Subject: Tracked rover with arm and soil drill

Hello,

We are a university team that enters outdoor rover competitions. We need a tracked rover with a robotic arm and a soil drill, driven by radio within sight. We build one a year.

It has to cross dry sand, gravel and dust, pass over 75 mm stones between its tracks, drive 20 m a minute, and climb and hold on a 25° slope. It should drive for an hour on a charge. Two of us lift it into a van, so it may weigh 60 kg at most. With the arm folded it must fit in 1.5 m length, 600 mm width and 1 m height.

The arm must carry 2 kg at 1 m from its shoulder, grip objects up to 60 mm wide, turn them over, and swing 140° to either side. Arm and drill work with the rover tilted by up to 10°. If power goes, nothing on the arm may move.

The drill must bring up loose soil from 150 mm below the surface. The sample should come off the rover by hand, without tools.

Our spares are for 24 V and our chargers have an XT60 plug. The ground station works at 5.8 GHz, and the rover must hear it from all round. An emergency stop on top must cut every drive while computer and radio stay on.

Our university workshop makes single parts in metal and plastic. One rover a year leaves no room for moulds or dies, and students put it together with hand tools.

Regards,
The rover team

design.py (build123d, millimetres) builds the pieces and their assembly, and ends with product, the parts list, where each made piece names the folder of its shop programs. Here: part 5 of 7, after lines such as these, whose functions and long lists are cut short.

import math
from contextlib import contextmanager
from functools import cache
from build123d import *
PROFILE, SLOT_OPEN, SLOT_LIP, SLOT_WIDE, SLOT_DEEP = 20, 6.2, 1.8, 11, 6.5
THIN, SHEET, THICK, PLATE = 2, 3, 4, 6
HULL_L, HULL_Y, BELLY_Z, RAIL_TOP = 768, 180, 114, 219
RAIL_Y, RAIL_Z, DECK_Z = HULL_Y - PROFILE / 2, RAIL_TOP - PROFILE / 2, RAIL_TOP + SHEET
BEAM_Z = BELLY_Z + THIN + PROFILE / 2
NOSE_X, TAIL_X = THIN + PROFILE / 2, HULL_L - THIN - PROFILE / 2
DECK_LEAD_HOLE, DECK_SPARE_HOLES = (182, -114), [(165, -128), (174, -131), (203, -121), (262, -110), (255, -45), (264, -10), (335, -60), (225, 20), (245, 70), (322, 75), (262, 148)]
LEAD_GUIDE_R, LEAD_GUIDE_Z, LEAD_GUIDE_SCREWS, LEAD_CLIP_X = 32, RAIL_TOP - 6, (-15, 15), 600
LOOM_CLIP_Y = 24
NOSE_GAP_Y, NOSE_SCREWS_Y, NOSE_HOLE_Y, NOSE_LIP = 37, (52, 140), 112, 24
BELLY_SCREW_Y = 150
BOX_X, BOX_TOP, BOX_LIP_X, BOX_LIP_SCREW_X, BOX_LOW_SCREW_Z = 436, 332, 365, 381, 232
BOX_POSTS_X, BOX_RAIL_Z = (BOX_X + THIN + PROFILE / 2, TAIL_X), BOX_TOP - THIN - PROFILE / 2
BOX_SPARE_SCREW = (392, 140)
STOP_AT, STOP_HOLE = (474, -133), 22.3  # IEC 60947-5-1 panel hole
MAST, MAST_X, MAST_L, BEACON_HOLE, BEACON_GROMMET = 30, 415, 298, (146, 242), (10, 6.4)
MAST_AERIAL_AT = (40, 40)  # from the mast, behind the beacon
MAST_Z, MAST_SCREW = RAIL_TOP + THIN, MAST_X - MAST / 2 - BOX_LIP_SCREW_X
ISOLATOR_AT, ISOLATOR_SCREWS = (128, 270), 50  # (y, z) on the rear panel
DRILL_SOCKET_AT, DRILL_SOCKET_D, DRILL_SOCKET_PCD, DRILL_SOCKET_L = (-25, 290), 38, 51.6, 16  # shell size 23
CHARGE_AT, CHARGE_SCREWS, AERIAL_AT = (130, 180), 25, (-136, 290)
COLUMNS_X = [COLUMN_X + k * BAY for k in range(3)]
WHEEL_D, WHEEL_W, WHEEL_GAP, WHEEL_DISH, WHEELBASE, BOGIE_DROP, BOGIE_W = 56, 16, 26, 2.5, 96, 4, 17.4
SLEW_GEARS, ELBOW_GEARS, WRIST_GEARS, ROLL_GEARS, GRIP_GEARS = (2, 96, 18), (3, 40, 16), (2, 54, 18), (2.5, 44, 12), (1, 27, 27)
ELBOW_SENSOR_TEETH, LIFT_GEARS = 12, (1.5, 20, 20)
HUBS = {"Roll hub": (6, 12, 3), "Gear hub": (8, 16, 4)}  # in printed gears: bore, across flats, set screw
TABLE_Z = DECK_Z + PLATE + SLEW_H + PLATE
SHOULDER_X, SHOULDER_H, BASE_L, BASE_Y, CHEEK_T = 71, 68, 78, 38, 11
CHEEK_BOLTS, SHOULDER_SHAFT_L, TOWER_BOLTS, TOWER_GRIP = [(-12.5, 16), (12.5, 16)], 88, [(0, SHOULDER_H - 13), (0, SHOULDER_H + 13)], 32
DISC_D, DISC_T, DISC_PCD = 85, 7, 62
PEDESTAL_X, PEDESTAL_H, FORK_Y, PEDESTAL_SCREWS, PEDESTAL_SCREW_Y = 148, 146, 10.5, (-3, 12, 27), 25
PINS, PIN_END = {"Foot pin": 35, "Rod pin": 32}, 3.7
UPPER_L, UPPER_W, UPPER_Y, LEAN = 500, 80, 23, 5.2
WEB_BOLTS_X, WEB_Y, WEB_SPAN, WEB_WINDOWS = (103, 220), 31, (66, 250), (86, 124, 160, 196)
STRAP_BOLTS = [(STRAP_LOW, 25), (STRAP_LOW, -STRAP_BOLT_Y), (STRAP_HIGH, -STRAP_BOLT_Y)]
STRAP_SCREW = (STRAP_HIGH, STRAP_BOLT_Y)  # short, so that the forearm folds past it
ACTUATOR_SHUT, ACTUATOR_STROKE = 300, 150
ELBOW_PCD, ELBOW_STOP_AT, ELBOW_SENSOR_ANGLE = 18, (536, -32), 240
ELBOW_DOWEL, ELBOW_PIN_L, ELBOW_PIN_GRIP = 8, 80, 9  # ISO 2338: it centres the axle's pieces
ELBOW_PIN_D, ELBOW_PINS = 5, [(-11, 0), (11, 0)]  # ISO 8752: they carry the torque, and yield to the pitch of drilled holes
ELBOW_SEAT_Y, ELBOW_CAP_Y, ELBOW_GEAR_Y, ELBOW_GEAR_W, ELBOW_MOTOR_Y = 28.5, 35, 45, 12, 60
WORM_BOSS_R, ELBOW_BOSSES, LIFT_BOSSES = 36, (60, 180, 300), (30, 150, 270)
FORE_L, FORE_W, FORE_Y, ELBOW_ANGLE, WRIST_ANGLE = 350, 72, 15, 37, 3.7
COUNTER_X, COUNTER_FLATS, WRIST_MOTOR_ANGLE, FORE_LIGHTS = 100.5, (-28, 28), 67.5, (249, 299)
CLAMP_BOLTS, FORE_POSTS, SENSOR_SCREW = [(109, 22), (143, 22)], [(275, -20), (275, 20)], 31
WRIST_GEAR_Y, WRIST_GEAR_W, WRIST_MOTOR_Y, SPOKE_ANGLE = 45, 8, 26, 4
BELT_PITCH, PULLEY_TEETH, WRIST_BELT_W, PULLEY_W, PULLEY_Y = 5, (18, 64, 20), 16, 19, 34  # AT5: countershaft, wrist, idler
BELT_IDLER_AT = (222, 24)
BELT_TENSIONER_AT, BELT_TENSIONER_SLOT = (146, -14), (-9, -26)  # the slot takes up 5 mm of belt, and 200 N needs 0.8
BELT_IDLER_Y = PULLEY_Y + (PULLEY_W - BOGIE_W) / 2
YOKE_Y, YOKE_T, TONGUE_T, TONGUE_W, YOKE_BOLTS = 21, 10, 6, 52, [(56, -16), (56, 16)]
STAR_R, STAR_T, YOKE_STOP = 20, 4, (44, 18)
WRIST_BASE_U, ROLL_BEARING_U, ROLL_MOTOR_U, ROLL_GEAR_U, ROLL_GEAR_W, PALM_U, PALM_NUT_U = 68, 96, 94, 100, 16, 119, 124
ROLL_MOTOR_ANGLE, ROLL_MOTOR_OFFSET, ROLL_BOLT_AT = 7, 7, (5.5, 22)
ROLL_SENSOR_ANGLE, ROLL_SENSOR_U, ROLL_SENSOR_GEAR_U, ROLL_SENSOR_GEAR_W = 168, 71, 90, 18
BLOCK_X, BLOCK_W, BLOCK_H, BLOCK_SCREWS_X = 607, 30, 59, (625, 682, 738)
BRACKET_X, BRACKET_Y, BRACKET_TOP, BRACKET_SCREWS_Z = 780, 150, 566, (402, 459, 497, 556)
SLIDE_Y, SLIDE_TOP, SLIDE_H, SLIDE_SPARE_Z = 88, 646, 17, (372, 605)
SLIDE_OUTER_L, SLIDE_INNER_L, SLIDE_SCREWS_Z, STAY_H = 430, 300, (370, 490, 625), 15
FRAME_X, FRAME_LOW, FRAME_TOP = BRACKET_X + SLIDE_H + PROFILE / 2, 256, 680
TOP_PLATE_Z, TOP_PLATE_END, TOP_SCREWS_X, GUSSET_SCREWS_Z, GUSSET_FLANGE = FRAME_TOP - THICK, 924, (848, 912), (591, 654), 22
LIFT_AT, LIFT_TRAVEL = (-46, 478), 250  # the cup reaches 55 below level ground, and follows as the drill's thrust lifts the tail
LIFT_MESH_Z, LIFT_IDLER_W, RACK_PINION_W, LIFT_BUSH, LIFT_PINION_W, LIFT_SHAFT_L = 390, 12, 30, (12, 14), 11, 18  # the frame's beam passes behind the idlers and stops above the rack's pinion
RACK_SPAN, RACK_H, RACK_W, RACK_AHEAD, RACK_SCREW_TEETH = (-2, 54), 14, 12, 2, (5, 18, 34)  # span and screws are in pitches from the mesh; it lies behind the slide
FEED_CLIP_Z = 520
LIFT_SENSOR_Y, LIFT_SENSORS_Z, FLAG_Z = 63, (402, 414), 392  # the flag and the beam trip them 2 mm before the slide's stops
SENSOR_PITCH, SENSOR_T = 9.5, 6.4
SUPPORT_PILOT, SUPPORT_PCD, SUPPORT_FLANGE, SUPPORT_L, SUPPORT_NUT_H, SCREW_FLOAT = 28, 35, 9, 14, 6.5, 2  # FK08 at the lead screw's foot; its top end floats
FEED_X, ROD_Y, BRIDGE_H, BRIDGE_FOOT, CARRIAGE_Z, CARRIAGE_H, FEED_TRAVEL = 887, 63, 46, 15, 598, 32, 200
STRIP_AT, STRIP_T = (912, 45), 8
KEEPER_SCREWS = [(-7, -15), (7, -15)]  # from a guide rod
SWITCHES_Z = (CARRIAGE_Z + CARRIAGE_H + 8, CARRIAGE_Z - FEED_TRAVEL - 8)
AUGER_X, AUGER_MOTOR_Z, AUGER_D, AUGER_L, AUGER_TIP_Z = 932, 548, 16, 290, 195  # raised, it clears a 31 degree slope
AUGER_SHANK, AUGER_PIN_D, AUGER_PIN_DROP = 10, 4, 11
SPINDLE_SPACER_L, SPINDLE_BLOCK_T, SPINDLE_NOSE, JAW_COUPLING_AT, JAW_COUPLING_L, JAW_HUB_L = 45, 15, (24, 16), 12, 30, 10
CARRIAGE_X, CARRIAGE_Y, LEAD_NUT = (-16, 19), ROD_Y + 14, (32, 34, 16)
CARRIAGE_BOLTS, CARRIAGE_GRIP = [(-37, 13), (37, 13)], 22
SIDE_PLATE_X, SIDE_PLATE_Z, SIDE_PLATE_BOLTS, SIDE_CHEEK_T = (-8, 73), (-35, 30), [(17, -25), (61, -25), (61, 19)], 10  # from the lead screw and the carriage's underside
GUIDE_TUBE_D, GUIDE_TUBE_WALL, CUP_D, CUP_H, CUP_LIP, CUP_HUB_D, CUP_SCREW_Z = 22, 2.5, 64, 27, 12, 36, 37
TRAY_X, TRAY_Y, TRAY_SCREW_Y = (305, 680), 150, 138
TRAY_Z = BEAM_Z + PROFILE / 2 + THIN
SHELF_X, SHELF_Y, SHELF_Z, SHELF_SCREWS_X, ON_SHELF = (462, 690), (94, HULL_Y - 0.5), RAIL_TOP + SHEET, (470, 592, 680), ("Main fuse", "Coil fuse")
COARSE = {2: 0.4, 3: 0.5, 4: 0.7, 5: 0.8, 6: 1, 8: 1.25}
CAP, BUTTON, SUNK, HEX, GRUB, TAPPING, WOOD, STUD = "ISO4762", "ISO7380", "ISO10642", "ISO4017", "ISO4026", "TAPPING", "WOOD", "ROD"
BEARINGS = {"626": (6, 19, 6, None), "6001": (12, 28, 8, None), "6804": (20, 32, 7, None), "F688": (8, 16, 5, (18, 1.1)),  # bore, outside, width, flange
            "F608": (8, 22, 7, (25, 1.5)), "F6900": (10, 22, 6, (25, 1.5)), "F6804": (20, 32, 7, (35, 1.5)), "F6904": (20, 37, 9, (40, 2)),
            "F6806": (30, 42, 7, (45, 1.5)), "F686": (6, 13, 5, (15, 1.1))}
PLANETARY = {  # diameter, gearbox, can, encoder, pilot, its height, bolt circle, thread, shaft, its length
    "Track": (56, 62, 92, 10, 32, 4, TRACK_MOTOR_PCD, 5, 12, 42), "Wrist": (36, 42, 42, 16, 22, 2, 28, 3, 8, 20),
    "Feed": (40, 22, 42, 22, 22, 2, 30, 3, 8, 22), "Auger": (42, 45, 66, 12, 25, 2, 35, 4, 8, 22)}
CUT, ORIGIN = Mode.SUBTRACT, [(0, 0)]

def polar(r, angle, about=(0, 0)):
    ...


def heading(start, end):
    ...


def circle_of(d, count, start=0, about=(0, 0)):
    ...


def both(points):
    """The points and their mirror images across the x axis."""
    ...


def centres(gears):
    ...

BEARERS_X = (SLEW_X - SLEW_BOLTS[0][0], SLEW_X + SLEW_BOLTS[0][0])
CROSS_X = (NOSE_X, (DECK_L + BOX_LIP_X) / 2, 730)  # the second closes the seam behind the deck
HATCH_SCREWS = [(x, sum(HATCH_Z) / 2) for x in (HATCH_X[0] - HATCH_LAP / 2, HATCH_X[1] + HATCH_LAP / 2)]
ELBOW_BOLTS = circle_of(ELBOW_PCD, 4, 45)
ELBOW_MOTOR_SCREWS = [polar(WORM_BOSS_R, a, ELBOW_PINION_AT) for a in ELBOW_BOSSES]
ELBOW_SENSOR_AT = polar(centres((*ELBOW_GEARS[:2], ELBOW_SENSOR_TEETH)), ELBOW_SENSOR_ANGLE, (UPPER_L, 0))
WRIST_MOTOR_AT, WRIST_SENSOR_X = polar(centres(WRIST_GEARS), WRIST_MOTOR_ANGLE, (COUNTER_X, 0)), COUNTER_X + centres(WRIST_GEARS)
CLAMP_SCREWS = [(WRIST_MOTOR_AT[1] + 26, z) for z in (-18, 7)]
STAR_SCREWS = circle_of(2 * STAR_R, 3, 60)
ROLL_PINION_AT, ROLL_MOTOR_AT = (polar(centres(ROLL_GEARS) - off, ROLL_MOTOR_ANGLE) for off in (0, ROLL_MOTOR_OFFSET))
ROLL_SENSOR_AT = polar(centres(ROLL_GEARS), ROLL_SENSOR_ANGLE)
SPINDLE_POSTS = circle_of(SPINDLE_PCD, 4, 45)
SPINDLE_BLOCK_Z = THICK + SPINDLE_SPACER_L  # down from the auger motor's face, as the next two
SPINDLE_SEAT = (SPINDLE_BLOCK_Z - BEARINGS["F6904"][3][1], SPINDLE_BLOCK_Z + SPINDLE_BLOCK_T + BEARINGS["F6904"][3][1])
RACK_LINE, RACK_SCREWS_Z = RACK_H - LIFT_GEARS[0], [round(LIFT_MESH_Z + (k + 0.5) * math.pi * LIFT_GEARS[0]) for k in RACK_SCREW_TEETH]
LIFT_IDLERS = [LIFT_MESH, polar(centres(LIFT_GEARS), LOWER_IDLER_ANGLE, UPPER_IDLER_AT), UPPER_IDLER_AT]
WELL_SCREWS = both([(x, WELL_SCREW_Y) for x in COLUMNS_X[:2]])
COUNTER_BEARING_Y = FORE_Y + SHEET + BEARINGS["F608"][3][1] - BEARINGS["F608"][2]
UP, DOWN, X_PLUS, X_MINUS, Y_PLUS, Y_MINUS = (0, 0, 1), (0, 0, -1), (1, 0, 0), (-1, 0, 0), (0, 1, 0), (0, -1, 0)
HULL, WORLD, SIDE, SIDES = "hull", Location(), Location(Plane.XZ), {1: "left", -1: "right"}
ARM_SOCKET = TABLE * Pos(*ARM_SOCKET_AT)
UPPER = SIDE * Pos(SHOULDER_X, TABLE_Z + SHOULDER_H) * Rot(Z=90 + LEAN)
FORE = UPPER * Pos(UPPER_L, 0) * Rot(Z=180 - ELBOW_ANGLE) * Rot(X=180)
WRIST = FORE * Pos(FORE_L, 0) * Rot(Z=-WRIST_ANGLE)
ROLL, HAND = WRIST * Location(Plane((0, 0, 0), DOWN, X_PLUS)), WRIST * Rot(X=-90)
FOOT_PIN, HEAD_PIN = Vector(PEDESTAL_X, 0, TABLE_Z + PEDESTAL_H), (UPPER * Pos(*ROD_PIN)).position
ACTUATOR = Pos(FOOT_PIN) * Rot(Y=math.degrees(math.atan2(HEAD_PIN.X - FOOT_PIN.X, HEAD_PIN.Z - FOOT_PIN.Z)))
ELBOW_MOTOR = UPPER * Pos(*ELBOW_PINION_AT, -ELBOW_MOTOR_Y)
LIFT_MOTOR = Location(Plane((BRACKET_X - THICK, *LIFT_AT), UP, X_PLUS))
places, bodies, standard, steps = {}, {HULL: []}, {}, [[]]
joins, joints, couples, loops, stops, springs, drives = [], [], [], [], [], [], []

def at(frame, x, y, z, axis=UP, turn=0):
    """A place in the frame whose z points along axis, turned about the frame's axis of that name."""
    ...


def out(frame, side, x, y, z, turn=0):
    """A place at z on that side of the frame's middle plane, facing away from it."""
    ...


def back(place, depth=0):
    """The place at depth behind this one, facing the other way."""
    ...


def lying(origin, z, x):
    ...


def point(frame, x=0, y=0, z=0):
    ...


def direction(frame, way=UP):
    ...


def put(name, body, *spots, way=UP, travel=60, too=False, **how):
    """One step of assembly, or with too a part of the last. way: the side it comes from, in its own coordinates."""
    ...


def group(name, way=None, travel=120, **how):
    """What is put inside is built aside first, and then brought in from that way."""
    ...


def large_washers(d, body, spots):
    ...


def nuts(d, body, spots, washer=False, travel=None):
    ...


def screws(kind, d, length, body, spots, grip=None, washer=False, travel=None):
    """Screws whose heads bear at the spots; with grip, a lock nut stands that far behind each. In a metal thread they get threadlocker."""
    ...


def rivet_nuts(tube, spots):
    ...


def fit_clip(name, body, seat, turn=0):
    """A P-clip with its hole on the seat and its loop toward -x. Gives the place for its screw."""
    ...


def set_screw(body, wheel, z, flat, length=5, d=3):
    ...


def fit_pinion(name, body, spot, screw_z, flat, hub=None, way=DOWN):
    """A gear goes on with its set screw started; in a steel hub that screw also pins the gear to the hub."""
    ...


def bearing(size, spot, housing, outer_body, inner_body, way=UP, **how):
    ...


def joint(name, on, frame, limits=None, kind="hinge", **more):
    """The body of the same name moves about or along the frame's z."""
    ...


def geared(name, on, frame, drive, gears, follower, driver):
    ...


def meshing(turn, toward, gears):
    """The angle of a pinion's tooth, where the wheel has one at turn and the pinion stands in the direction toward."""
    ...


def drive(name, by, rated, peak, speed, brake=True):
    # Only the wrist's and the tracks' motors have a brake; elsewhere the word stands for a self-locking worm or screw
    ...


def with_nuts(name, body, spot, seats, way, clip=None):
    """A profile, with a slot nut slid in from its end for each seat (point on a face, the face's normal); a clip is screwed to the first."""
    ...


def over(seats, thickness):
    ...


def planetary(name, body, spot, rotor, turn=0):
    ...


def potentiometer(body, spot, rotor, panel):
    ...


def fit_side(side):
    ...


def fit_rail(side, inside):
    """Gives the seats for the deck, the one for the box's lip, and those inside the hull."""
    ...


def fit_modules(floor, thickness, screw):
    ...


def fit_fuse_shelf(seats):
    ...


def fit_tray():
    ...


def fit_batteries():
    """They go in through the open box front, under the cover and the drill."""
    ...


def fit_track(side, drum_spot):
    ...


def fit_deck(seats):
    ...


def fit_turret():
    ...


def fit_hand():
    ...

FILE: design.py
def fit_wrist_base():
    with group("wrist base", direction(ROLL)):
        base = put("Wrist base", "wrist", ROLL)
        front = bearing("6804", ROLL * Pos(0, 0, ROLL_BEARING_U - 7), base, "wrist", "hand")
    for side in SIDES:
        screws(CAP, 5, 16, "wrist", [out(WRIST, side, *p, YOKE_Y + TONGUE_T + PLATE) for p in YOKE_BOLTS], TONGUE_T + PLATE - SHEET)
    sensor = at(ROLL, *ROLL_SENSOR_AT, ROLL_SENSOR_U, turn=meshing(0, ROLL_SENSOR_ANGLE, ROLL_GEARS))
    potentiometer("wrist", sensor, "roll sensor", 5)
    reader = fit_pinion("Roll sensor gear", "roll sensor", back(sensor, ROLL_SENSOR_U - ROLL_SENSOR_GEAR_U - ROLL_SENSOR_GEAR_W), ROLL_SENSOR_GEAR_W + 4, 2.5)
    motor, rotor = (at(ROLL, *ROLL_PINION_AT, ROLL_MOTOR_U, turn=a) for a in (ROLL_MOTOR_ANGLE, meshing(0, ROLL_MOTOR_ANGLE, ROLL_GEARS) + 180 - 180 / ROLL_GEARS[2]))
    by = put("Roll gearbox", "wrist", motor, way=DOWN), put("Roll motor shaft", "roll pinion", rotor, too=True)
    put("Roll motor", "wrist", motor, too=True)
    put("Roll motor cap", "wrist", motor, too=True)
    screws(BUTTON, 3, 6, "wrist", [motor * Pos(*p, SHEET) for p in circle_of(31, 3, 60, (-ROLL_MOTOR_OFFSET, 0))])
    small = fit_pinion("Roll pinion", "roll pinion", rotor * Pos(0, 0, 7), 10, 2.5, "Roll hub", UP)
    with group("gripper", direction(ROLL)):
        shaft, wheel = fit_hand()
    # A sleeve in the empty rear seat backs the front bearing while the shaft goes in; the rear one is then pushed home by both its rings
    rear = bearing("6804", ROLL * Pos(0, 0, WRIST_BASE_U), base, "wrist", "hand", path=[direction(ROLL, (0, 0, -12.5)), direction(ROLL, (0, -80, 0))])
    joins.extend([inner, shaft, "press"] for inner in (front, rear))
    put("Circlip", "hand", ROLL * Pos(0, 0, WRIST_BASE_U - 1.25), path=[direction(ROLL, (0, 0, -6)), direction(ROLL, (0, 80, 0))])
    joint("hand", "wrist", ROLL * Pos(0, 0, ROLL_BEARING_U), (-180, 180))
    geared("roll pinion", "wrist", rotor, "hand", ROLL_GEARS, small, wheel)
    geared("roll sensor", "wrist", sensor, "hand", ROLL_GEARS, reader, wheel)
    drive("hand", by, 3, 6, 60, False)


def fit_belt_idler(body, where):
    """The bolt clamps the bearings' inner rings and the post to the slotted plate."""
    spot, width = FORE * Pos(*where, BELT_IDLER_Y), BEARINGS["626"][2]
    with group(body, direction(FORE)):
        wheel = put("Belt idler", body, spot)
        bearing("626", spot, wheel, body, "elbow", DOWN)
        put("Wheel spacer", "elbow", spot * Pos(0, 0, width))
        bearing("626", spot * Pos(0, 0, BOGIE_W - width), wheel, body, "elbow")
        screws(CAP, 6, 50, "elbow", [spot * Pos(0, 0, BOGIE_W)])
        put("Belt idler post", "elbow", FORE * Pos(*where, FORE_Y + SHEET), way=DOWN)
    nuts(6, "elbow", [at(FORE, *where, FORE_Y, DOWN)], washer=True)
    joint(body, "elbow", spot * Pos(0, 0, BOGIE_W / 2))
    return wheel


def fit_forearm():
    """FORE's z points to the rover's right."""
    skin, shaft = FORE_Y + SHEET, FORE * Pos(COUNTER_X, 0)

    def plate(side):
        with group(f"forearm plate {SIDES[-side]}", direction(FORE, (0, 0, side))):
            sheet = put("Slotted forearm plate" if side > 0 else "Forearm plate", "elbow", FORE * Pos(0, 0, side * (FORE_Y + SHEET / 2) - SHEET / 2))
            bearing("F608", out(shaft, side, 0, 0, COUNTER_BEARING_Y), sheet, "elbow", "countershaft")
            inner = bearing("F6804", back(out(WRIST, side, 0, 0, YOKE_Y - 0.5)), sheet, "elbow", "wrist")
            if side < 0:
                seat = out(FORE, side, WRIST_SENSOR_X, 0, skin)
                put("Sensor bracket", "elbow", seat)
                screws(CAP, 4, 14, "elbow", [seat * Pos(*p, SHEET) for p in circle_of(2 * SENSOR_SCREW, 2)], 2 * SHEET, washer=True)
                potentiometer("elbow", out(FORE, side, WRIST_SENSOR_X, 0, skin, meshing(SPOKE_ANGLE, 0, WRIST_GEARS)), "wrist sensor", SHEET)
        return inner

    rings = [plate(1)]
    put("Elbow drum", "elbow", out(FORE, -1, 0, 0, -FORE_Y))
    put("Forearm post", "elbow", *[out(FORE, -1, *p, -FORE_Y) for p in FORE_POSTS])
    put("Bearing spacer", "countershaft", out(shaft, -1, 0, 0, -COUNTER_BEARING_Y))
    axle = put("Wrist axle", "wrist", WRIST, way=DOWN)
    joins.extend([inner, axle, "press"] for inner in rings + [plate(-1)])  # a transition fit against a shoulder
    for side in SIDES:
        put("Slotted screw", "elbow", *[out(FORE, side, *p, skin) for p in FORE_POSTS], travel=12)
    clamp = put("Wrist motor clamp", "elbow", FORE, way=Y_PLUS)
    screws(CAP, 5, 45, "elbow", [out(FORE, -1, *p, skin) for p in CLAMP_BOLTS], 2 * skin, washer=True)
    turn = meshing(SPOKE_ANGLE, WRIST_MOTOR_ANGLE, WRIST_GEARS)
    by = planetary("Wrist", "elbow", out(FORE, -1, *WRIST_MOTOR_AT, WRIST_MOTOR_Y), "wrist pinion", -turn)
    screws(CAP, 3, 20, "elbow", [at(FORE, WRIST_MOTOR_AT[0] + 7, *p, X_PLUS) for p in CLAMP_SCREWS], 14)
    joins.append([clamp, by[0], "clamp"])
    shaft = shaft * Rot(Z=SPOKE_ANGLE)
    put("Countershaft", "countershaft", shaft)
    joint("wrist", "elbow", WRIST, (WRIST_ANGLE - 90, WRIST_ANGLE + 90))  # past -70 the elbow must be opened
    joint("countershaft", "elbow", shaft)
    put("Pulley spacer", "countershaft", shaft * Pos(0, 0, skin + BEARINGS["F608"][3][1]))
    for side in SIDES:
        put("Wrist yoke", "wrist", out(WRIST, side, 0, 0, YOKE_Y))
    left, right = out(WRIST, -1, 0, 0, YOKE_Y + YOKE_T), out(WRIST, 1, 0, 0, PULLEY_Y)
    joins.append([put("Star hub", "wrist", left * Pos(0, 0, -STAR_T)), axle, "press"])
    screws(TAPPING, 2.9, 9.5, "wrist", [left * Pos(*p) for p in STAR_SCREWS])
    with group("wrist belt", direction(FORE)):
        small, pulley = put("Small pulley", "countershaft", shaft * Pos(0, 0, PULLEY_Y)), put("Wrist pulley", "wrist", right)
        belt = put("Wrist belt", "elbow", FORE * Pos(0, 0, PULLEY_Y + (PULLEY_W - WRIST_BELT_W) / 2), in_place="wound")
    joins.append([pulley, axle, "press"])
    set_screw("countershaft", shaft, PULLEY_Y - 3.5, 3, 6, 4)
    screws(BUTTON, 8, 16, "wrist", large_washers(8, "wrist", [right * Pos(0, 0, PULLEY_W)]))
    couples.append({"follows": "countershaft", "drive": "wrist", "between": [small, pulley], "belt": belt})
    for body, where in (("belt idler", BELT_IDLER_AT), ("belt tensioner", BELT_TENSIONER_AT)):
        couples.append({"follows": body, "drive": "wrist", "between": [fit_belt_idler(body, where), pulley], "belt": belt})
    drive("wrist", by, 12, 20, 30)
    fit_wrist_base()


def fit_wrist_gears():
    put("Gear spacer", "countershaft", out(FORE, -1, COUNTER_X, 0, FORE_Y + SHEET + BEARINGS["F608"][3][1]))
    spot = at(FORE, COUNTER_X, 0, -WRIST_GEAR_Y, turn=SPOKE_ANGLE)
    large = fit_pinion("Spoked gear", "countershaft", spot, 11, 3, "Gear hub")
    for body, name, toward, *fixing in (("wrist pinion", "Wrist pinion", WRIST_MOTOR_ANGLE, 3, "Gear hub"), ("wrist sensor", "Sensor gear", 0, 2.5)):
        spot = at(FORE, *polar(centres(WRIST_GEARS), toward, (COUNTER_X, 0)), -WRIST_GEAR_Y, turn=meshing(SPOKE_ANGLE, toward, WRIST_GEARS))
        geared(body, "elbow", spot, "countershaft", WRIST_GEARS, fit_pinion(name, body, spot, 12, *fixing), large)

def fit_upper_arm():
    skin, elbow = UPPER_Y + SHEET, UPPER * Pos(UPPER_L, 0) * Rot(Z=180 - ELBOW_ANGLE)
    sensor_gears = (*ELBOW_GEARS[:2], ELBOW_SENSOR_TEETH)

    def plate(side):
        with group(f"upper plate {SIDES[side]}", direction(UPPER, (0, 0, side))):
            sheet = put(f"Upper plate {SIDES[side]}", "shoulder", UPPER * Pos(0, 0, side * (UPPER_Y + SHEET / 2) - SHEET / 2))
            put("Shoulder disc", "shoulder", out(UPPER, side, 0, 0, UPPER_Y - DISC_T), way=DOWN)
            bearing("6001", out(UPPER, side, 0, 0, UPPER_Y + SHEET / 2 - 4), sheet, "shoulder", "turntable")
            put("Shoulder disc", "shoulder", back(out(UPPER, side, 0, 0, skin + DISC_T)), way=DOWN)
            screws(HEX, 5, 25, "shoulder", [out(UPPER, side, *p, skin + DISC_T) for p in circle_of(DISC_PCD, 4, 45)], SHEET + 2 * DISC_T, washer=True)
            inner = bearing("F6806", back(out(elbow, side, 0, 0, ELBOW_SEAT_Y)), sheet, "shoulder", "elbow")
            joins.append([inner, put("Elbow journal", "elbow", out(elbow, side, 0, 0, FORE_Y + SHEET), way=DOWN), "press"])
            put(f"Strap {SIDES[side]}", "shoulder", UPPER * Pos(0, 0, side * (skin + SHEET / 2) - SHEET / 2), way=(0, 0, side))
            screws(BUTTON, 5, 12, "shoulder", [back(out(UPPER, side, *STRAP_SCREW, UPPER_Y))])
            nuts(5, "shoulder", [out(UPPER, side, *STRAP_SCREW, skin + SHEET)])

    plate(-1)
    screws(CAP, 5, 70, "shoulder", [out(UPPER, -1, *p, skin + SHEET) for p in STRAP_BOLTS])
    with group("elbow motor mount", direction(UPPER, DOWN)):
        mount = put("Elbow motor mount", "shoulder", UPPER * Pos(0, 0, -ELBOW_MOTOR_Y))
        joins.extend([tube, mount, "press"] for tube in put("Mount sleeve", "shoulder", *[UPPER * Pos(*p, -ELBOW_MOTOR_Y) for p in ELBOW_MOTOR_SCREWS], way=DOWN))
    sensor = out(UPPER, -1, *ELBOW_SENSOR_AT, skin + SHEET, meshing(180 - ELBOW_ANGLE, ELBOW_SENSOR_ANGLE, sensor_gears))
    potentiometer("shoulder", sensor, "elbow sensor", THICK)
    rotor = ELBOW_MOTOR * Rot(Z=meshing(180 - ELBOW_ANGLE, 180, ELBOW_GEARS))
    with group("elbow drive", direction(UPPER, DOWN)):
        by = put("Elbow gearbox", "shoulder", ELBOW_MOTOR), put("Elbow motor shaft", "elbow pinion", rotor, too=True)
        put("Elbow gearbox cover", "shoulder", ELBOW_MOTOR, too=True)
        put("Elbow motor", "shoulder", ELBOW_MOTOR, too=True)
        small = put("Elbow pinion", "elbow pinion", rotor * Pos(0, 0, 2.5))
        set_screw("elbow pinion", rotor, ELBOW_GEAR_W + 7.5, 7.5)
    screws(BUTTON, 6, 45, "shoulder", [UPPER * Pos(*p, -UPPER_Y) for p in ELBOW_MOTOR_SCREWS])
    put("Arm spacer", "shoulder", *[UPPER * Pos(*p, -UPPER_Y) for p in STRAP_BOLTS])
    put("Elbow stop", "shoulder", UPPER * Pos(*ELBOW_STOP_AT, -UPPER_Y))
    for way in (1, -1):
        put("Arm web", "shoulder", at(UPPER, 0, way * (UPPER_W / 2 - 1), 0, (0, -way, 0)), way=DOWN)
    with group("forearm", direction(FORE, Y_PLUS)):
        fit_forearm()
    plate(1)
    nuts(5, "shoulder", [out(UPPER, 1, *p, skin + SHEET) for p in STRAP_BOLTS], washer=True)
    screws(CAP, 4, 60, "shoulder", [out(UPPER, -1, *p, skin) for p in both([(x, WEB_Y) for x in WEB_BOLTS_X]) + [ELBOW_STOP_AT]], 2 * skin)
    put("Elbow hub", "elbow", elbow * Pos(0, 0, -ELBOW_GEAR_Y), way=DOWN)
    large = put("Elbow gear", "elbow", out(elbow, -1, 0, 0, ELBOW_GEAR_Y), path=[direction(UPPER, (120, 0, 0))])
    screws(CAP, 5, 100, "elbow", [out(elbow, -1, *p, ELBOW_GEAR_Y + ELBOW_GEAR_W) for p in ELBOW_BOLTS])
    for name, where in [("Dowel 8", (0, 0))] + [("Elbow pin", p) for p in ELBOW_PINS]:
        joins.append([put(name, "elbow", elbow * Pos(*where, -ELBOW_GEAR_Y - ELBOW_PIN_GRIP), travel=ELBOW_PIN_L + 20), large, "press"])
    put("Elbow cap", "elbow", at(elbow, 0, 0, ELBOW_CAP_Y, DOWN), way=DOWN)
    nuts(5, "elbow", [elbow * Pos(*p, ELBOW_CAP_Y) for p in ELBOW_BOLTS])
    joint("elbow", "shoulder", elbow, (ELBOW_ANGLE - 160, ELBOW_ANGLE - 30))
    geared("elbow pinion", "shoulder", rotor, "elbow", ELBOW_GEARS, small, large)
    reader = at(sensor, 0, 0, 27, DOWN)
    geared("elbow sensor", "shoulder", reader, "elbow", sensor_gears, fit_pinion("Elbow sensor gear", "elbow sensor", reader, 12, 2.5), large)
    fit_wrist_gears()
    drive("elbow", by, 38, 60, 14)


def fit_arm():
    base, outer = SIDE * Pos(SHOULDER_X, TABLE_Z), BASE_Y + CHEEK_T
    with group("arm", UP):
        fit_upper_arm()
    put("Shoulder shaft", "turntable", UPPER * Pos(0, 0, -SHOULDER_SHAFT_L / 2))
    for side in SIDES:
        put("Shoulder cheek", "turntable", base * Rot(Y=90 + 90 * side) * Pos(0, 0, -outer), path=[[0, -16.5 * side, 0], [0, 0, 20], [0, -80 * side, 0]])
        screws(CAP, 6, 16, "turntable", [out(UPPER, side, 0, 0, outer)], washer=True)
    screws(CAP, 5, 110, "turntable", [base * Pos(*p, outer) for p in CHEEK_BOLTS], washer=True)
    nuts(5, "turntable", [out(base, -1, *p, outer) for p in CHEEK_BOLTS], washer=True)
    put("Arm plug", "turntable", ARM_SOCKET, path=[[0, 0, 25], [0, 150, 0]])
    length = (HEAD_PIN - FOOT_PIN).length
    by = put("Actuator housing", "actuator", ACTUATOR, way=X_PLUS), put("Actuator rod", "actuator rod", ACTUATOR * Pos(0, 0, length), too=True)
    put("Actuator cap", "actuator", ACTUATOR, too=True)
    put("Actuator motor", "actuator", ACTUATOR, too=True)
    for name, body, where, axis, cheek in (("Foot pin", "turntable", FOOT_PIN, Y_PLUS, THICK), ("Rod pin", "shoulder", HEAD_PIN, Y_MINUS, SHEET)):
        pin = at(WORLD, *where, axis) * Pos(0, 0, FORK_Y + cheek) * Rot(Z=180)
        put(name, body, pin)
        put("R-clip", body, pin * Pos(0, 0, PIN_END - PINS[name]), way=X_MINUS)
    joint("shoulder", "turntable", UPPER, (-LEAN, 80 - LEAN))
    joint("actuator", "turntable", at(WORLD, *FOOT_PIN, Y_MINUS))
    joint("actuator rod", "actuator", ACTUATOR, (ACTUATOR_SHUT - length, ACTUATOR_SHUT + ACTUATOR_STROKE - length), "slide")
    loops.append({"between": ["actuator rod", "shoulder"], "at": list(HEAD_PIN), "axis": list(Y_PLUS)})
    drive("shoulder", by, 80, 115, 8)  # 1500 N on a lever of 77 to 110 mm


def fit_box_posts():
    sides, ends = {}, {-1: [], 1: []}
    for side in (-1, 1):
        y, sides[side] = side * RAIL_Y, []
        for x, way in zip(BOX_POSTS_X, (-1, 1)):
            seats = with_nuts("Box post", HULL, Pos(x, y, RAIL_TOP), [((x, side * HULL_Y, BOX_LOW_SCREW_Z), (0, side, 0)), ((x + way * PROFILE / 2, y, BOX_LOW_SCREW_Z), (way, 0, 0))], UP)
            sides[side].append(seats[0])
            ends[way].append(seats[1])
    screws(BUTTON, 5, 35, HULL, [at(WORLD, *p, RAIL_TOP - PROFILE, DOWN) for p in both([(x, RAIL_Y) for x in BOX_POSTS_X])])
    return sides, ends


def fit_box_rail(y):
    return with_nuts("Box rail", HULL, lying((BOX_POSTS_X[0] + PROFILE / 2, y, BOX_RAIL_Z), X_PLUS, UP), [((x, y, BOX_TOP - THIN), UP) for x in BLOCK_SCREWS_X], UP)


def fit_box(sides, tail_seats):
    rear = lying((HULL_L - THIN, 0, 0), X_PLUS, Y_PLUS)
    with group("rear panel", X_PLUS):
        put("Rear panel", HULL, rear)
        put("Drill socket", HULL, rear * Pos(*DRILL_SOCKET_AT), way=DOWN)
        screws(BUTTON, 3, 12, HULL, [rear * Pos(*p, THIN) for p in circle_of(DRILL_SOCKET_PCD, 4, 45, DRILL_SOCKET_AT)], THIN + SHEET)
        put("Drill plug", HULL, rear * Pos(*DRILL_SOCKET_AT))
        put("Aerial", HULL, rear * Pos(*AERIAL_AT, THIN))
        put("Panel nut", HULL, back(rear * Pos(*AERIAL_AT)))
        put("Charge socket", HULL, rear * Pos(*CHARGE_AT), way=DOWN)
        screws(BUTTON, 3, 6, HULL, [rear * Pos(*p, THIN) for p in circle_of(CHARGE_SCREWS, 2, 0, CHARGE_AT)])
        put("Isolator", HULL, rear * Pos(*ISOLATOR_AT), way=DOWN)
        screws(BUTTON, 4, 10, HULL, [rear * Pos(*p, THIN) for p in circle_of(ISOLATOR_SCREWS, 2, 90, ISOLATOR_AT)])
    screws(BUTTON, 5, 35, HULL, [at(WORLD, *p, BOX_RAIL_Z, X_PLUS) for p in both([(HULL_L, RAIL_Y)])])
    screws(BUTTON, 5, 8, HULL, over(tail_seats, THIN))
    button = Pos(*STOP_AT, BOX_TOP + THIN)
    with group("cover", UP):
        cover = put("Box cover", HULL, Pos(0, 0, BOX_TOP - THIN))
        joins.extend([stud, cover, "press"] for stud in put("Clinch stud", HULL, *[out(SIDE, -1, *p, HULL_Y) for p in HATCH_SCREWS], way=DOWN))
        put("Stop plate", HULL, button * Pos(0, 0, -THIN))
        latch = [put("Stop body", HULL, button), put("Stop head", "stop button", button, too=True)]
        put("Stop nut", HULL, back(button, 2 * THIN))
        put("Stop contacts", HULL, button, way=DOWN)
    for seats in sides.values():
        screws(BUTTON, 5, 8, HULL, over(seats, THIN))
    put("Fuse hatch", HULL, SIDE * Pos(0, 0, -HULL_Y - 2 * THIN), path=[[0, 11, 0], [0, 0, 120]])
    put("Knurled nut", HULL, *[out(SIDE, -1, *p, HULL_Y + 2 * THIN) for p in HATCH_SCREWS])
    joint("stop button", HULL, back(button), (0, 4), "slide", holds_by=latch)


def fit_box_front(post_seats, lip_seats):
    """The door to batteries, contactor and drivers: six screws free it and the mast."""
    with group("box front", path=[[-2.5, 0, 0], [0, 0, 12], [-30, 0, 0], [0, 0, 200]]):
        put("Box front", HULL, Pos(0, 0, RAIL_TOP))
        put("Beacon grommet", HULL, at(WORLD, BOX_X, *BEACON_HOLE, X_MINUS))
        screws(BUTTON, 4, 10, HULL, [Pos(*BOX_SPARE_SCREW, RAIL_TOP + THIN)], THIN)
    screws(CAP, 5, 35, HULL, [at(WORLD, *p, BOX_RAIL_Z, X_MINUS) for p in both([(BOX_X, RAIL_Y)])])
    screws(BUTTON, 5, 8, HULL, over(post_seats, THIN))
    foot, head = (MAST_X - MAST / 2, RAIL_Y, MAST_Z), Pos(MAST_X, RAIL_Y, MAST_Z + MAST_L)
    seat = with_nuts("Beacon mast", HULL, Pos(MAST_X, RAIL_Y, MAST_Z), [((*foot[:2], MAST_Z + MAST_SCREW), X_MINUS)], UP)
    put("Corner bracket", HULL, at(WORLD, *foot, turn=180))
    screws(CAP, 5, 10, HULL, over(lip_seats[:1], THIN + SHEET))
    screws(CAP, 5, 8, HULL, over(lip_seats[1:], THIN))
    screws(CAP, 5, 8, HULL, over(seat, SHEET))
    with group("mast aerial", UP):
        put("Aerial plate", HULL, head)
        put("Mast aerial", HULL, head * Pos(*MAST_AERIAL_AT, THIN))
        put("Panel nut", HULL, back(head * Pos(*MAST_AERIAL_AT)))
    put("Beacon base", HULL, head * Pos(0, 0, THIN))
    put("Beacon lens", HULL, head * Pos(0, 0, THIN), too=True)


def fit_spindle_block(spindle):
    width = BEARINGS["F6904"][2]
    with group("spindle block", DOWN):
        block = put("Spindle block", "feed", spindle * Pos(0, 0, SPINDLE_BLOCK_Z))
        lower = bearing("F6904", spindle * Pos(0, 0, SPINDLE_SEAT[1] - width), block, "feed", "spindle")
        shaft = put("Spindle", "spindle", spindle)  # the anvil stands in the open block, under the inner ring
        upper = bearing("F6904", at(spindle, 0, 0, SPINDLE_SEAT[0] + width, DOWN), block, "feed", "spindle")  # pushed home by both its rings
        joins.extend([inner, shaft, "press"] for inner in (lower, upper))
        put("Circlip", "spindle", spindle * Pos(0, 0, SPINDLE_SEAT[0] - 1.32), way=DOWN)
    return shaft


def fit_carriage():
    carriage, spindle = Pos(FEED_X, 0, CARRIAGE_Z), at(WORLD, AUGER_X, 0, AUGER_MOTOR_Z, DOWN)
    with group("carriage", UP):
        block = put("Drill carriage", "feed", carriage)
        joins.extend([bush, block, "press"] for bush in put("Linear bush", "feed", *[carriage * Pos(*p, SHEET) for p in both([(0, ROD_Y)])]))
        keepers = [carriage * Rot(Z=turn) * Pos(0, ROD_Y, CARRIAGE_H) for turn in (0, 180)]
        put("Bush keeper", "feed", *keepers)
        screws(TAPPING, 2.9, 9.5, "feed", [keeper * Pos(*p, THIN) for keeper in keepers for p in KEEPER_SCREWS])
        pair = put("Lead nut", "feed", carriage * Pos(0, 0, CARRIAGE_H)), put("Lead screw", "feed screw", Pos(FEED_X, 0), too=True)
        screws(TAPPING, 2.9, 25, "feed", [carriage * Pos(*p, CARRIAGE_H) for p in circle_of(22, 4, 45)])
        screws(CAP, 5, 30, "feed", [at(carriage, CARRIAGE_X[0] + 6, *p, X_MINUS) for p in CARRIAGE_BOLTS], CARRIAGE_GRIP)
        put("Spindle post", "feed", *[Pos(AUGER_X + x, y, AUGER_MOTOR_Z) for x, y in SPINDLE_POSTS], way=DOWN)
        screws(BUTTON, 5, 12, "feed", [Pos(AUGER_X + x, y, CARRIAGE_Z + CARRIAGE_H) for x, y in SPINDLE_POSTS], washer=True)
        with group("spindle", DOWN, 140):
            put("Spindle plate", "feed", spindle)
            by = planetary("Auger", "feed", spindle, "spindle")
            screws(CAP, 4, 12, "feed", [spindle * Pos(*p, THICK) for p in circle_of(PLANETARY["Auger"][6], 4, 45)])
        coupling = put("Auger coupling", "spindle", spindle * Pos(0, 0, JAW_COUPLING_AT))
        put("Spindle spacer", "feed", *[spindle * Pos(*p, THICK) for p in SPINDLE_POSTS])
        shaft = fit_spindle_block(spindle)
        screws(CAP, 5, 80, "feed", [spindle * Pos(*p, SPINDLE_BLOCK_Z + SPINDLE_BLOCK_T) for p in SPINDLE_POSTS])
    for side in SIDES:
        put("Carriage side plate", "feed", carriage * SIDE * Pos(0, 0, side * (CARRIAGE_Y + SHEET / 2) - SHEET / 2), way=X_PLUS)
        screws(HEX, 5, 25, "feed", [back(out(carriage * SIDE, side, *p, CARRIAGE_Y - SIDE_CHEEK_T)) for p in SIDE_PLATE_BOLTS])
        seats = [out(carriage * SIDE, side, *p, CARRIAGE_Y + SHEET) for p in SIDE_PLATE_BOLTS]
        if side < 0:
            seats[1] = fit_clip("P-clip", "feed", seats[1])
        nuts(5, "feed", seats, washer=True)
    joins.extend([[coupling, by[1], "clamp"], [coupling, shaft, "clamp"]])
    joint("feed", "lift", back(carriage), (0, FEED_TRAVEL), "slide")
    joint("feed screw", "lift", carriage)
    joint("spindle", "feed", spindle)
    couples.append({"follows": "feed screw", "drive": "feed", "ratio": 180, "between": list(pair[::-1]), "unit": True})
    drive("spindle", by, 4, 8, 660, False)


def fit_collar(z):
    spot = at(WORLD, FEED_X, -ROD_Y, z, turn=-90)
    put("Stop collar", "lift", spot, travel=FRAME_TOP - z)
    set_screw("lift", spot, 4, 5)


def fit_drill_frame():
    beam_z, skin, inside = FRAME_TOP - PROFILE / 2, SLIDE_Y + PROFILE / 2, PROFILE / 2 - SLIDE_Y
    foot = put("Drill foot plate", "lift", Pos(0, 0, FRAME_LOW - PLATE))
    cup = Pos(AUGER_X, 0, AUGER_TIP_Z)
    joins.append([put("Guide tube", "lift", cup * Pos(0, 0, CUP_H), way=DOWN), foot, "weld"])
    uprights = put("Drill upright", "lift", *[Pos(*p, FRAME_LOW) for p in both([(FRAME_X, SLIDE_Y)])])
    beam = put("Drill beam", "lift", at(WORLD, FRAME_X, inside, beam_z, Y_PLUS), way=Y_MINUS)
    joins.extend([upright, other, "weld"] for upright in uprights for other in (foot, beam))  # dressed flush
    put("Lift rack", "lift", lying((FRAME_X - RACK_AHEAD, inside, LIFT_MESH_Z), X_MINUS, UP), way=Y_PLUS)
    screws(BUTTON, 5, 25, "lift", [out(SIDE, 1, FRAME_X - RACK_AHEAD, z, skin) for z in RACK_SCREWS_Z])
    flag_seat = rivet_nuts(uprights[0], [at(WORLD, FRAME_X, -inside, FLAG_Z, Y_MINUS)])
    put("Lift flag", "lift", at(WORLD, FRAME_X - PROFILE / 2, -inside, FLAG_Z, DOWN), way=Y_PLUS)
    screws(BUTTON, 5, 16, "lift", over(flag_seat, SHEET))
    clip_seat, = rivet_nuts(uprights[0], [at(WORLD, FRAME_X, skin, FEED_CLIP_Z, Y_PLUS)])
    screws(BUTTON, 5, 12, "lift", [fit_clip("P-clip", "lift", clip_seat, 180)])
    under = lambda x, y: at(WORLD, x, y, FRAME_LOW - PLATE, DOWN)
    support = Pos(FEED_X, 0, FRAME_LOW)
    put("Screw support", "lift", support)
    put("Screw support rings", "feed screw", support * Pos(0, 0, -SUPPORT_L), too=True)
    screws(CAP, 3, 16, "lift", [support * Pos(*p, SUPPORT_FLANGE) for p in circle_of(SUPPORT_PCD, 4, 45)])
    put("Guide rod", "lift", *[Pos(*p, FRAME_LOW) for p in both([(FEED_X, ROD_Y)])])
    screws(CAP, 5, 16, "lift", [under(*p) for p in both([(FEED_X, ROD_Y)])])
    strip = lying((STRIP_AT[0] - STRIP_T / 2, STRIP_AT[1], 0), X_PLUS, Y_PLUS)
    fit_collar(CARRIAGE_Z - FEED_TRAVEL - 8)
    fit_carriage()
    put("Screw support nut", "feed screw", back(support, SUPPORT_L))
    fit_collar(CARRIAGE_Z + CARRIAGE_H + THIN)
    with group("switch strip", X_PLUS):
        put("Switch strip", "lift", strip)
        switches = [at(strip, 0, z, 0, DOWN, turn) for z, turn in zip(SWITCHES_Z, (180, 0))]
        put("Limit sensor", "lift", *switches)
        screws(CAP, 2, 12, "lift", [switch * Pos(*p, SENSOR_T) for switch in switches for p in circle_of(SENSOR_PITCH, 2)])
    screws(CAP, 4, 14, "lift", [under(*STRIP_AT)])
    for side, upright in zip((-1, 1), uprights):
        seats = rivet_nuts(upright, [out(SIDE, side, FRAME_X, z, skin) for z in GUSSET_SCREWS_Z])
        put(f"Drill gusset {SIDES[side]}", "lift", SIDE * Pos(0, 0, side * (skin + SHEET / 2) - SHEET / 2), way=(0, 0, side))
        screws(CAP, 5, 16, "lift", over(seats, SHEET))
    with group("top plate", UP):
        top = put("Drill top plate", "lift", Pos(0, 0, TOP_PLATE_Z))
        bearing("F688", at(WORLD, FEED_X, 0, TOP_PLATE_Z - BEARINGS["F688"][3][1] + 5, DOWN), top, "lift", "feed screw")
    screws(CAP, 5, 16, "lift", [Pos(*p, FRAME_TOP) for p in both([(x, SLIDE_Y) for x in TOP_SCREWS_X])], THICK + SHEET)
    screws(CAP, 4, 14, "lift", [Pos(*STRIP_AT, FRAME_TOP)])
    bridge = Pos(FEED_X, 0, FRAME_TOP)
    coupling = put("Coupling", "feed screw", bridge * Pos(0, 0, 6))
    with group("feed drive", UP):
        put("Motor bridge", "lift", bridge)
        by = planetary("Feed", "lift", at(bridge, 0, 0, BRIDGE_H, DOWN), "feed screw")
        screws(CAP, 3, 12, "lift", [at(bridge, *p, BRIDGE_H - PLATE, DOWN) for p in circle_of(PLANETARY["Feed"][6], 4, 45)])
    screws(BUTTON, 5, 30, "lift", [bridge * Pos(*p, BRIDGE_FOOT) for p in both([(0, ROD_Y)])])
    joins.extend([[coupling, by[1], "clamp"], [coupling, "Lead screw-1", "clamp"]])
    put("Auger", "spindle", cup, way=DOWN, travel=AUGER_L)
    joins.append([put("Auger pin", "spindle", at(cup, -SPINDLE_NOSE[0] / 2, 0, AUGER_L - AUGER_PIN_DROP, X_PLUS)), "Spindle-1", "press"])
    with group("sample cup", DOWN):
        bowl = put("Sample cup", "lift", cup)
        joins.append([put("Insert M4", "lift", at(cup, CUP_HUB_D / 2 - 0.2, 0, CUP_SCREW_Z, X_PLUS)), bowl, "press"])  # knurled and melted in
        put("Thumb screw", "lift", at(cup, GUIDE_TUBE_D / 2 + 8, 0, CUP_SCREW_Z, X_PLUS))
    for y in (-SLIDE_Y, SLIDE_Y):
        put("Slide inner", "lift", Pos(BRACKET_X, y), way=X_MINUS)
        put("Slide outer", HULL, Pos(BRACKET_X, y), too=True)
        seats = [lying((FRAME_X + PROFILE / 2, y, z), X_PLUS, Y_PLUS) for z in SLIDE_SCREWS_Z]
        if y > 0:
            seats[1] = fit_clip("Loom clip", "lift", seats[1])
        screws(BUTTON, 5, 30, "lift", seats)
    stay = lying((HULL_L, 0, BOX_LOW_SCREW_Z), X_PLUS, Y_PLUS)
    put("Slide stay", HULL, stay, way=DOWN)
    screws(SUNK, 4, 16, HULL, [at(stay, *p, 0, DOWN) for p in circle_of(2 * SLIDE_Y, 2)])
    drive("feed", by, 400, 800, 3)


def fit_lift_drive():
    """Two idlers take the drive down to a wide pinion, which reaches back to the rack behind the slide."""
    spots, turn, wheels = [], 0, []
    for here, there in zip(LIFT_IDLERS, LIFT_IDLERS[1:] + ORIGIN):
        spots.append(at(LIFT_MOTOR, *here, THICK, turn=turn))
        turn = meshing(turn, heading(here, there), LIFT_GEARS)
    idler = ("Lift idler", "Lift bush", "Lift stud", 6)
    for body, spot, (wheel, bush, stud, thread) in zip(("rack pinion", "lower idler", "upper idler"), spots, (("Rack pinion", "Pinion bush", "Pinion stud", 8), idler, idler)):
        seat, = large_washers(thread, HULL, [spot])
        with group(body, X_PLUS):
            wheels.append(put(wheel, body, seat * Pos(0, 0, 0.1)))
            joins.append([put(bush, body, seat * Pos(0, 0, 0.1)), wheels[-1], "press"])
            put(stud, HULL, seat)
        screws(BUTTON, thread, 16, HULL, [back(spot, THICK)])
    rotor = LIFT_MOTOR * Rot(Z=turn)
    pinion_spot = at(rotor, 0, 0, LIFT_SHAFT_L, DOWN)
    with group("lift drive", X_MINUS):
        by = put("Lift gearbox", HULL, LIFT_MOTOR), put("Lift motor shaft", "lift pinion", rotor, too=True)
        put("Lift gearbox cover", HULL, LIFT_MOTOR, too=True)
        put("Lift motor", HULL, LIFT_MOTOR, too=True)
        small = put("Lift pinion", "lift pinion", pinion_spot, way=DOWN)
        set_screw("lift pinion", pinion_spot, LIFT_PINION_W + 3.5, 7.5, 4)
    screws(BUTTON, 6, 12, HULL, [LIFT_MOTOR * Pos(*polar(WORM_BOSS_R, a), THICK) for a in LIFT_BOSSES])
    joint("lift", HULL, at(WORLD, BRACKET_X + SLIDE_H / 2, 0, LIFT_AT[1], DOWN), (0, LIFT_TRAVEL), "slide")
    joint("rack pinion", HULL, spots[0])
    couples.append({"follows": "rack pinion", "drive": "lift", "ratio": 360 / (math.pi * centres(LIFT_GEARS)), "between": [wheels[0], "Lift rack-1"]})
    geared("lower idler", HULL, spots[1], "rack pinion", LIFT_GEARS, wheels[1], wheels[0])
    geared("upper idler", HULL, spots[2], "lower idler", LIFT_GEARS, wheels[2], wheels[1])
    geared("lift pinion", HULL, LIFT_MOTOR, "upper idler", LIFT_GEARS, small, wheels[2])
    drive("lift", by, 250, 500, 40)


def fit_drill(seats, stay_seats):
    put("Drill block", HULL, Pos(0, 0, BOX_TOP))
    put("Drill block", HULL, at(WORLD, 0, 0, BOX_TOP + BLOCK_H, DOWN), way=DOWN)
    put("Drill bracket", HULL, lying((BRACKET_X, 0, 0), X_MINUS, Y_MINUS), way=Y_PLUS)
    screws(HEX, 5, 70, HULL, over(seats, THIN + BLOCK_H + THICK))
    fit_lift_drive()
    riser = lying((BRACKET_X, LIFT_SENSOR_Y, 0), X_PLUS, Y_PLUS)
    sensors = [riser * Pos(0, z, PLATE) for z in LIFT_SENSORS_Z]
    put("Sensor riser", HULL, riser)
    put("Limit sensor", HULL, *sensors)
    screws(CAP, 2, 16, HULL, [sensor * Pos(*p, SENSOR_T) for sensor in sensors for p in circle_of(SENSOR_PITCH, 2)])
    with group("drill frame", X_PLUS):
        fit_drill_frame()
    screws(BUTTON, 4, 8, HULL, [at(WORLD, BRACKET_X - THICK, y, z, X_MINUS) for z, y in both([(z, SLIDE_Y) for z in BRACKET_SCREWS_Z])])
    screws(BUTTON, 5, 20, HULL, over(stay_seats, THIN + BRACKET_X - HULL_L))

def lay_out():
    across = lambda x, y, z: at(WORLD, x, -y, z, Y_PLUS)
    through = lambda xs: [screws(BUTTON, 5, 35, HULL, [out(SIDE, side, x, RAIL_Z, HULL_Y + SHEET) for x in xs]) for side in SIDES]
    drums, rails = {-1: fit_side(-1)}, [fit_rail(-1, [((x, RAIL_Y, RAIL_TOP), UP) for x in SHELF_SCREWS_X])]
    nose = with_nuts("Cross member", HULL, across(NOSE_X, HULL_Y - PROFILE, RAIL_Z), [((THIN, side * y, RAIL_Z), X_MINUS) for side in SIDES for y in NOSE_SCREWS_Y], UP)
    put("Turntable bearer", HULL, across(BEARERS_X[0], HULL_Y - PROFILE, RAIL_Z), way=DOWN)
    guide_seats = with_nuts("Turntable bearer", HULL, across(BEARERS_X[1], HULL_Y - PROFILE, RAIL_Z), [((BEARERS_X[1] + PROFILE / 2, DECK_LEAD_HOLE[1] + y, RAIL_Z), X_PLUS) for y in LEAD_GUIDE_SCREWS], UP)
    put("Lead guide", HULL, Pos(*DECK_LEAD_HOLE), way=X_PLUS)
    screws(BUTTON, 5, 12, HULL, over(guide_seats, 5), washer=True)
    put("Cross member", HULL, across(CROSS_X[2], HULL_Y - PROFILE, RAIL_Z), way=DOWN)
    rails.append(fit_rail(1, [((LEAD_CLIP_X, -RAIL_Y, RAIL_TOP - PROFILE), DOWN)]))
    deck_seats, lip_seats, (shelf_seats, clip_seats) = zip(*rails)
    screws(BUTTON, 5, 8, HULL, [fit_clip("P-clip", HULL, clip_seats[0], 90)], washer=True)
    drums[1] = fit_side(1)
    through(CROSS_X[::2] + BEARERS_X)
    flank_seats, end_seats = fit_box_posts()
    beam_seats = {"belly": [], "hatch": [], "tray": [], "tail": []}
    for x in (*COLUMNS_X, TAIL_X):
        wanted = ([("belly", (*p, BELLY_Z + THIN), DOWN) for p in both([(x, BELLY_SCREW_Y)])] + [("hatch", (*p, BELLY_Z + THIN), DOWN) for p in WELL_SCREWS if p[0] == x]
                  + [("tray", (*p, TRAY_Z - THIN), UP) for p in both([(x, TRAY_SCREW_Y)]) if x in COLUMNS_X[1:]]
                  + [("tail", (*p, BEAM_Z), X_PLUS) for p in both([(HULL_L - THIN, BELLY_SCREW_Y)]) if x == TAIL_X])
        for (use, *_), seat in zip(wanted, with_nuts("Floor beam", HULL, across(x, HULL_Y, BEAM_Z), [want[1:] for want in wanted], DOWN)):
            beam_seats[use].append(seat)
    for side in SIDES:
        screws(BUTTON, 5, 12, HULL, [out(SIDE, side, TAIL_X, BEAM_Z, HULL_Y + SHEET)])
    fit_tray()
    screws(BUTTON, 5, 8, HULL, over(beam_seats["tray"], THIN))
    with_nuts("Cross member", HULL, across(CROSS_X[1], HULL_Y - PROFILE, RAIL_Z), [((CROSS_X[1], LOOM_CLIP_Y, RAIL_TOP - PROFILE), DOWN)], UP, "Loom clip")
    through(CROSS_X[1:2])
    fit_fuse_shelf(shelf_seats)
    drill_seats = fit_box_rail(-RAIL_Y) + fit_box_rail(RAIL_Y)
    for side in SIDES:
        fit_track(side, drums[side])
    fit_deck(deck_seats[0] + deck_seats[1])
    put("Belly", HULL, Pos(0, 0, BELLY_Z), way=DOWN)
    screws(BUTTON, 5, 8, HULL, over(beam_seats["belly"], THIN))
    for name in SIDES.values():
        put(f"Nose panel {name}", HULL, lying((0, 0, 0), X_PLUS, Y_PLUS), way=DOWN)
    screws(BUTTON, 5, 8, HULL, over(nose, THIN), washer=True)
    fit_turret()
    fit_arm()
    fit_box(flank_seats, beam_seats["tail"])
    fit_drill(drill_seats, end_seats[1])
    with group("computer hatch", path=[[0, 0, -40], [-400, 0, 0]]):
        put("Computer hatch", HULL, Pos(0, 0, BELLY_Z - THIN))
        fit_modules(BELLY_Z, THIN, 6)
    screws(BUTTON, 5, 10, HULL, over(beam_seats["hatch"], 2 * THIN))
    fit_batteries()
    fit_box_front(end_seats[-1], lip_seats)


def copies(name, piece):
    return [place * piece for place in places[name]]


def from_the_base(parent=HULL):
    return [each for j in joints if j["on"] == parent for each in (j, *from_the_base(j["moves"]))]


# ================================================================ Parts list
def made(material, finish, *names):
    return {name: {"folder": name.lower().replace(" ", "_"), "material": material, "finish": finish} for name in names}


def bought(sold_as, *parts):
    """The parts (name, material, finish, grams, further words) of one unit."""
    return {name: {"bought": sold_as, "material": material, "finish": finish, "grams": grams, **(more[0] if more else {})} for name, material, finish, grams, *more in parts}


def tapped(d, points, z0, z1, pitch=None, male=False, plane=Plane.XY):
    return {"threads": [{"male": male, "d": d, "pitch": pitch or COARSE[d], "from": point(plane.location, *p, z0), "to": point(plane.location, *p, z1)} for p in points]}


def gear_motor(name, sold_as, grams, gearbox="black paint", can="zinc steel"):
    pcd, thread = PLANETARY[name][6:8]
    return bought(sold_as, (f"{name} gearbox", "steel", gearbox, grams[0], tapped(thread, circle_of(pcd, 4, 45), 0, -10)), (f"{name} motor", "steel", can, grams[1]),
                  (f"{name} encoder", "PA6", BLACK, grams[2]), (f"{name} motor shaft", "steel C45", "steel", grams[3]))


def worm_motor(name, sold_as, angles, can):
    return bought(sold_as, (f"{name} gearbox", "aluminium A380", "aluminium", 380, tapped(6, [polar(WORM_BOSS_R, a) for a in angles], 0, -12)),
                  (f"{name} gearbox cover", "PA6", BLACK, 40), (f"{name} motor", "steel", can, 640), (f"{name} motor shaft", "steel C45", "steel", 29))


BLACK, ORANGE, RED, GREY, ANODISED = "#17181a plastic", "#f5820d plastic", "#b3200f plastic", "#74787c plastic", "#24282a anodised"
SHEET_ALU, HARD_ALU, PROFILE_ALU, STAINLESS = "aluminium 5052-H32", "aluminium 6061-T6", "aluminium 6063-T6", "stainless steel 303"
FLEXIBLE = {"flexible": True}
TRACK_MOTOR = "planetary gear motor 56 mm, 24 V 170 W, 40:1, 80 rpm, 15 N m, encoder and flat spring-applied brake 0.6 N m"
PIECES = {
    **made(PROFILE_ALU, "aluminium", "Top rail", "Cross member", "Turntable bearer", "Floor beam", "Box post", "Box rail", "Beacon mast", "Drill upright", "Drill beam", "Guide tube", "Lift flag"),
    **made(SHEET_ALU, "aluminium", "Side panel", "Deck", "Belly", "Nose panel left", "Nose panel right", "Box cover", "Box front", "Rear panel", "Tray", "Idler ring",
           "Bush keeper", "Drill bracket", "Drill gusset left", "Drill gusset right", "Fuse shelf", "Fuse hatch", "Carriage side plate", "Computer hatch", "Aerial plate"),
    **made(HARD_ALU, "aluminium", "Battery clamp", "Outer lattice", "Inner lattice", "Track mount", "Trailing arm", "Tension bar", "Wheel spacer", "Idler spacer", "Drive housing", "Drive spacer",
           "Doubler", "Turntable plate", "Arm spacer", "Elbow journal", "Elbow drum", "Forearm post", "Pulley spacer", "Roll shaft", "Finger", "Drill top plate", "Drill foot plate", "Switch strip",
           "Bearing spacer", "Gear spacer", "Belt idler post", "Spindle plate", "Spindle post", "Spindle spacer", "Spindle block", "Base sleeve", "Mount sleeve", "Slide stay"),
    **made(HARD_ALU, ANODISED, "Upper plate left", "Upper plate right", "Forearm plate", "Slotted forearm plate", "Sensor bracket", "Elbow gear", "Elbow cap"),
    **made(HARD_ALU, "#f5820d anodised", "Elbow hub", "Elbow stop", "Rocker", "Wrist axle"),
    **made(STAINLESS, "stainless steel", "Pivot sleeve", "Bogie sleeve", "Shock head sleeve", "Shock foot sleeve", "Drive shaft", "Shoulder shaft", "Crank shaft", "Rocker post", "Crank sleeve",
           "Spindle", "Lift stud", "Pinion stud", "Lift rack", "Worm shaft"),
    **made("structural steel S355", "zinc steel", "Pedestal left", "Pedestal right", "Strap left", "Strap right"),
    **made("mild steel S235", "zinc steel", "Tension tube"),
    **made("steel C45", "blackened steel", "Elbow pinion", "Lift pinion", "Lift idler", "Rack pinion"),
    **made("free-cutting steel 11SMnPb30", "blackened steel", *HUBS),
    **made("alloy steel 42CrMo4", "zinc steel", "Countershaft"),
    **made("brass C360", "brass", "Grip pinion"),
    **made("phosphor bronze", "bronze", "Grip sector"),
    **made("acetal (POM)", "#e4e0d8 plastic", "Crank bush"),
    **made("spring steel", "steel", "Shock spring", "Tension spring"),
    **made("acetal (POM)", BLACK, "Road wheel", "Idler disc", "Arm bush"),
    **made("PETG", BLACK, "Battery cradle", "Bogie beam", "Tension plug", "Slew pinion", "Sensor gear", "Arm web", "Elbow sensor gear", "Wrist motor clamp", "Wrist pinion", "Spoked gear", "Star hub",
           "Wrist base", "Palm", "Drill carriage", "Battery spacer", "Lead guide", "Sensor riser"),
    **made("PETG", ORANGE, "Stop plate", "Drum flange", "Shoulder disc", "Elbow motor mount", "Wrist yoke", "Wrist pulley", "Roll gear", "Roll pinion",
           "Roll sensor gear", "Crank", "Grip motor mount", "Belt idler", "Finger carrier", "Drill block"),
    **made("PETG", RED, "Drive drum", "Track skid", "Guide block"),
    "Yellow guide block": {"folder": "guide_block", "material": "PETG", "finish": "#e3c229 plastic"},
    "White guide block": {"folder": "guide_block", "material": "PETG", "finish": "#e6e2d6 plastic"},
    **made("PETG", GREY, "Shoulder base", "Shoulder cheek", "Motor bridge", "Sample cup"),
    **made("rubber NR", "#ded5b4 rubber", "Cleat", "Screwed cleat"),
    **made("rubber NR", "#c9365f rubber", "Finger pad"),
    **made("FR4", "#14603a plastic", "Hand board", "Fuse board"),
    **{name: entry for size, grams in {"626": 8, "6001": 21, "6804": 18, "F688": 4, "F608": 13, "F6900": 11, "F6804": 20, "F6904": 40, "F6806": 27, "F686": 3}.items()
       for name, entry in bought(f"flanged ball bearing {size}-2RS" if size[0] == "F" else f"BEARING {size}",
                                 (f"Bearing {size} outer", "bearing steel 100Cr6", "steel", 0.7 * grams), (f"Bearing {size} inner", "bearing steel 100Cr6", "steel", 0.3 * grams)).items()},
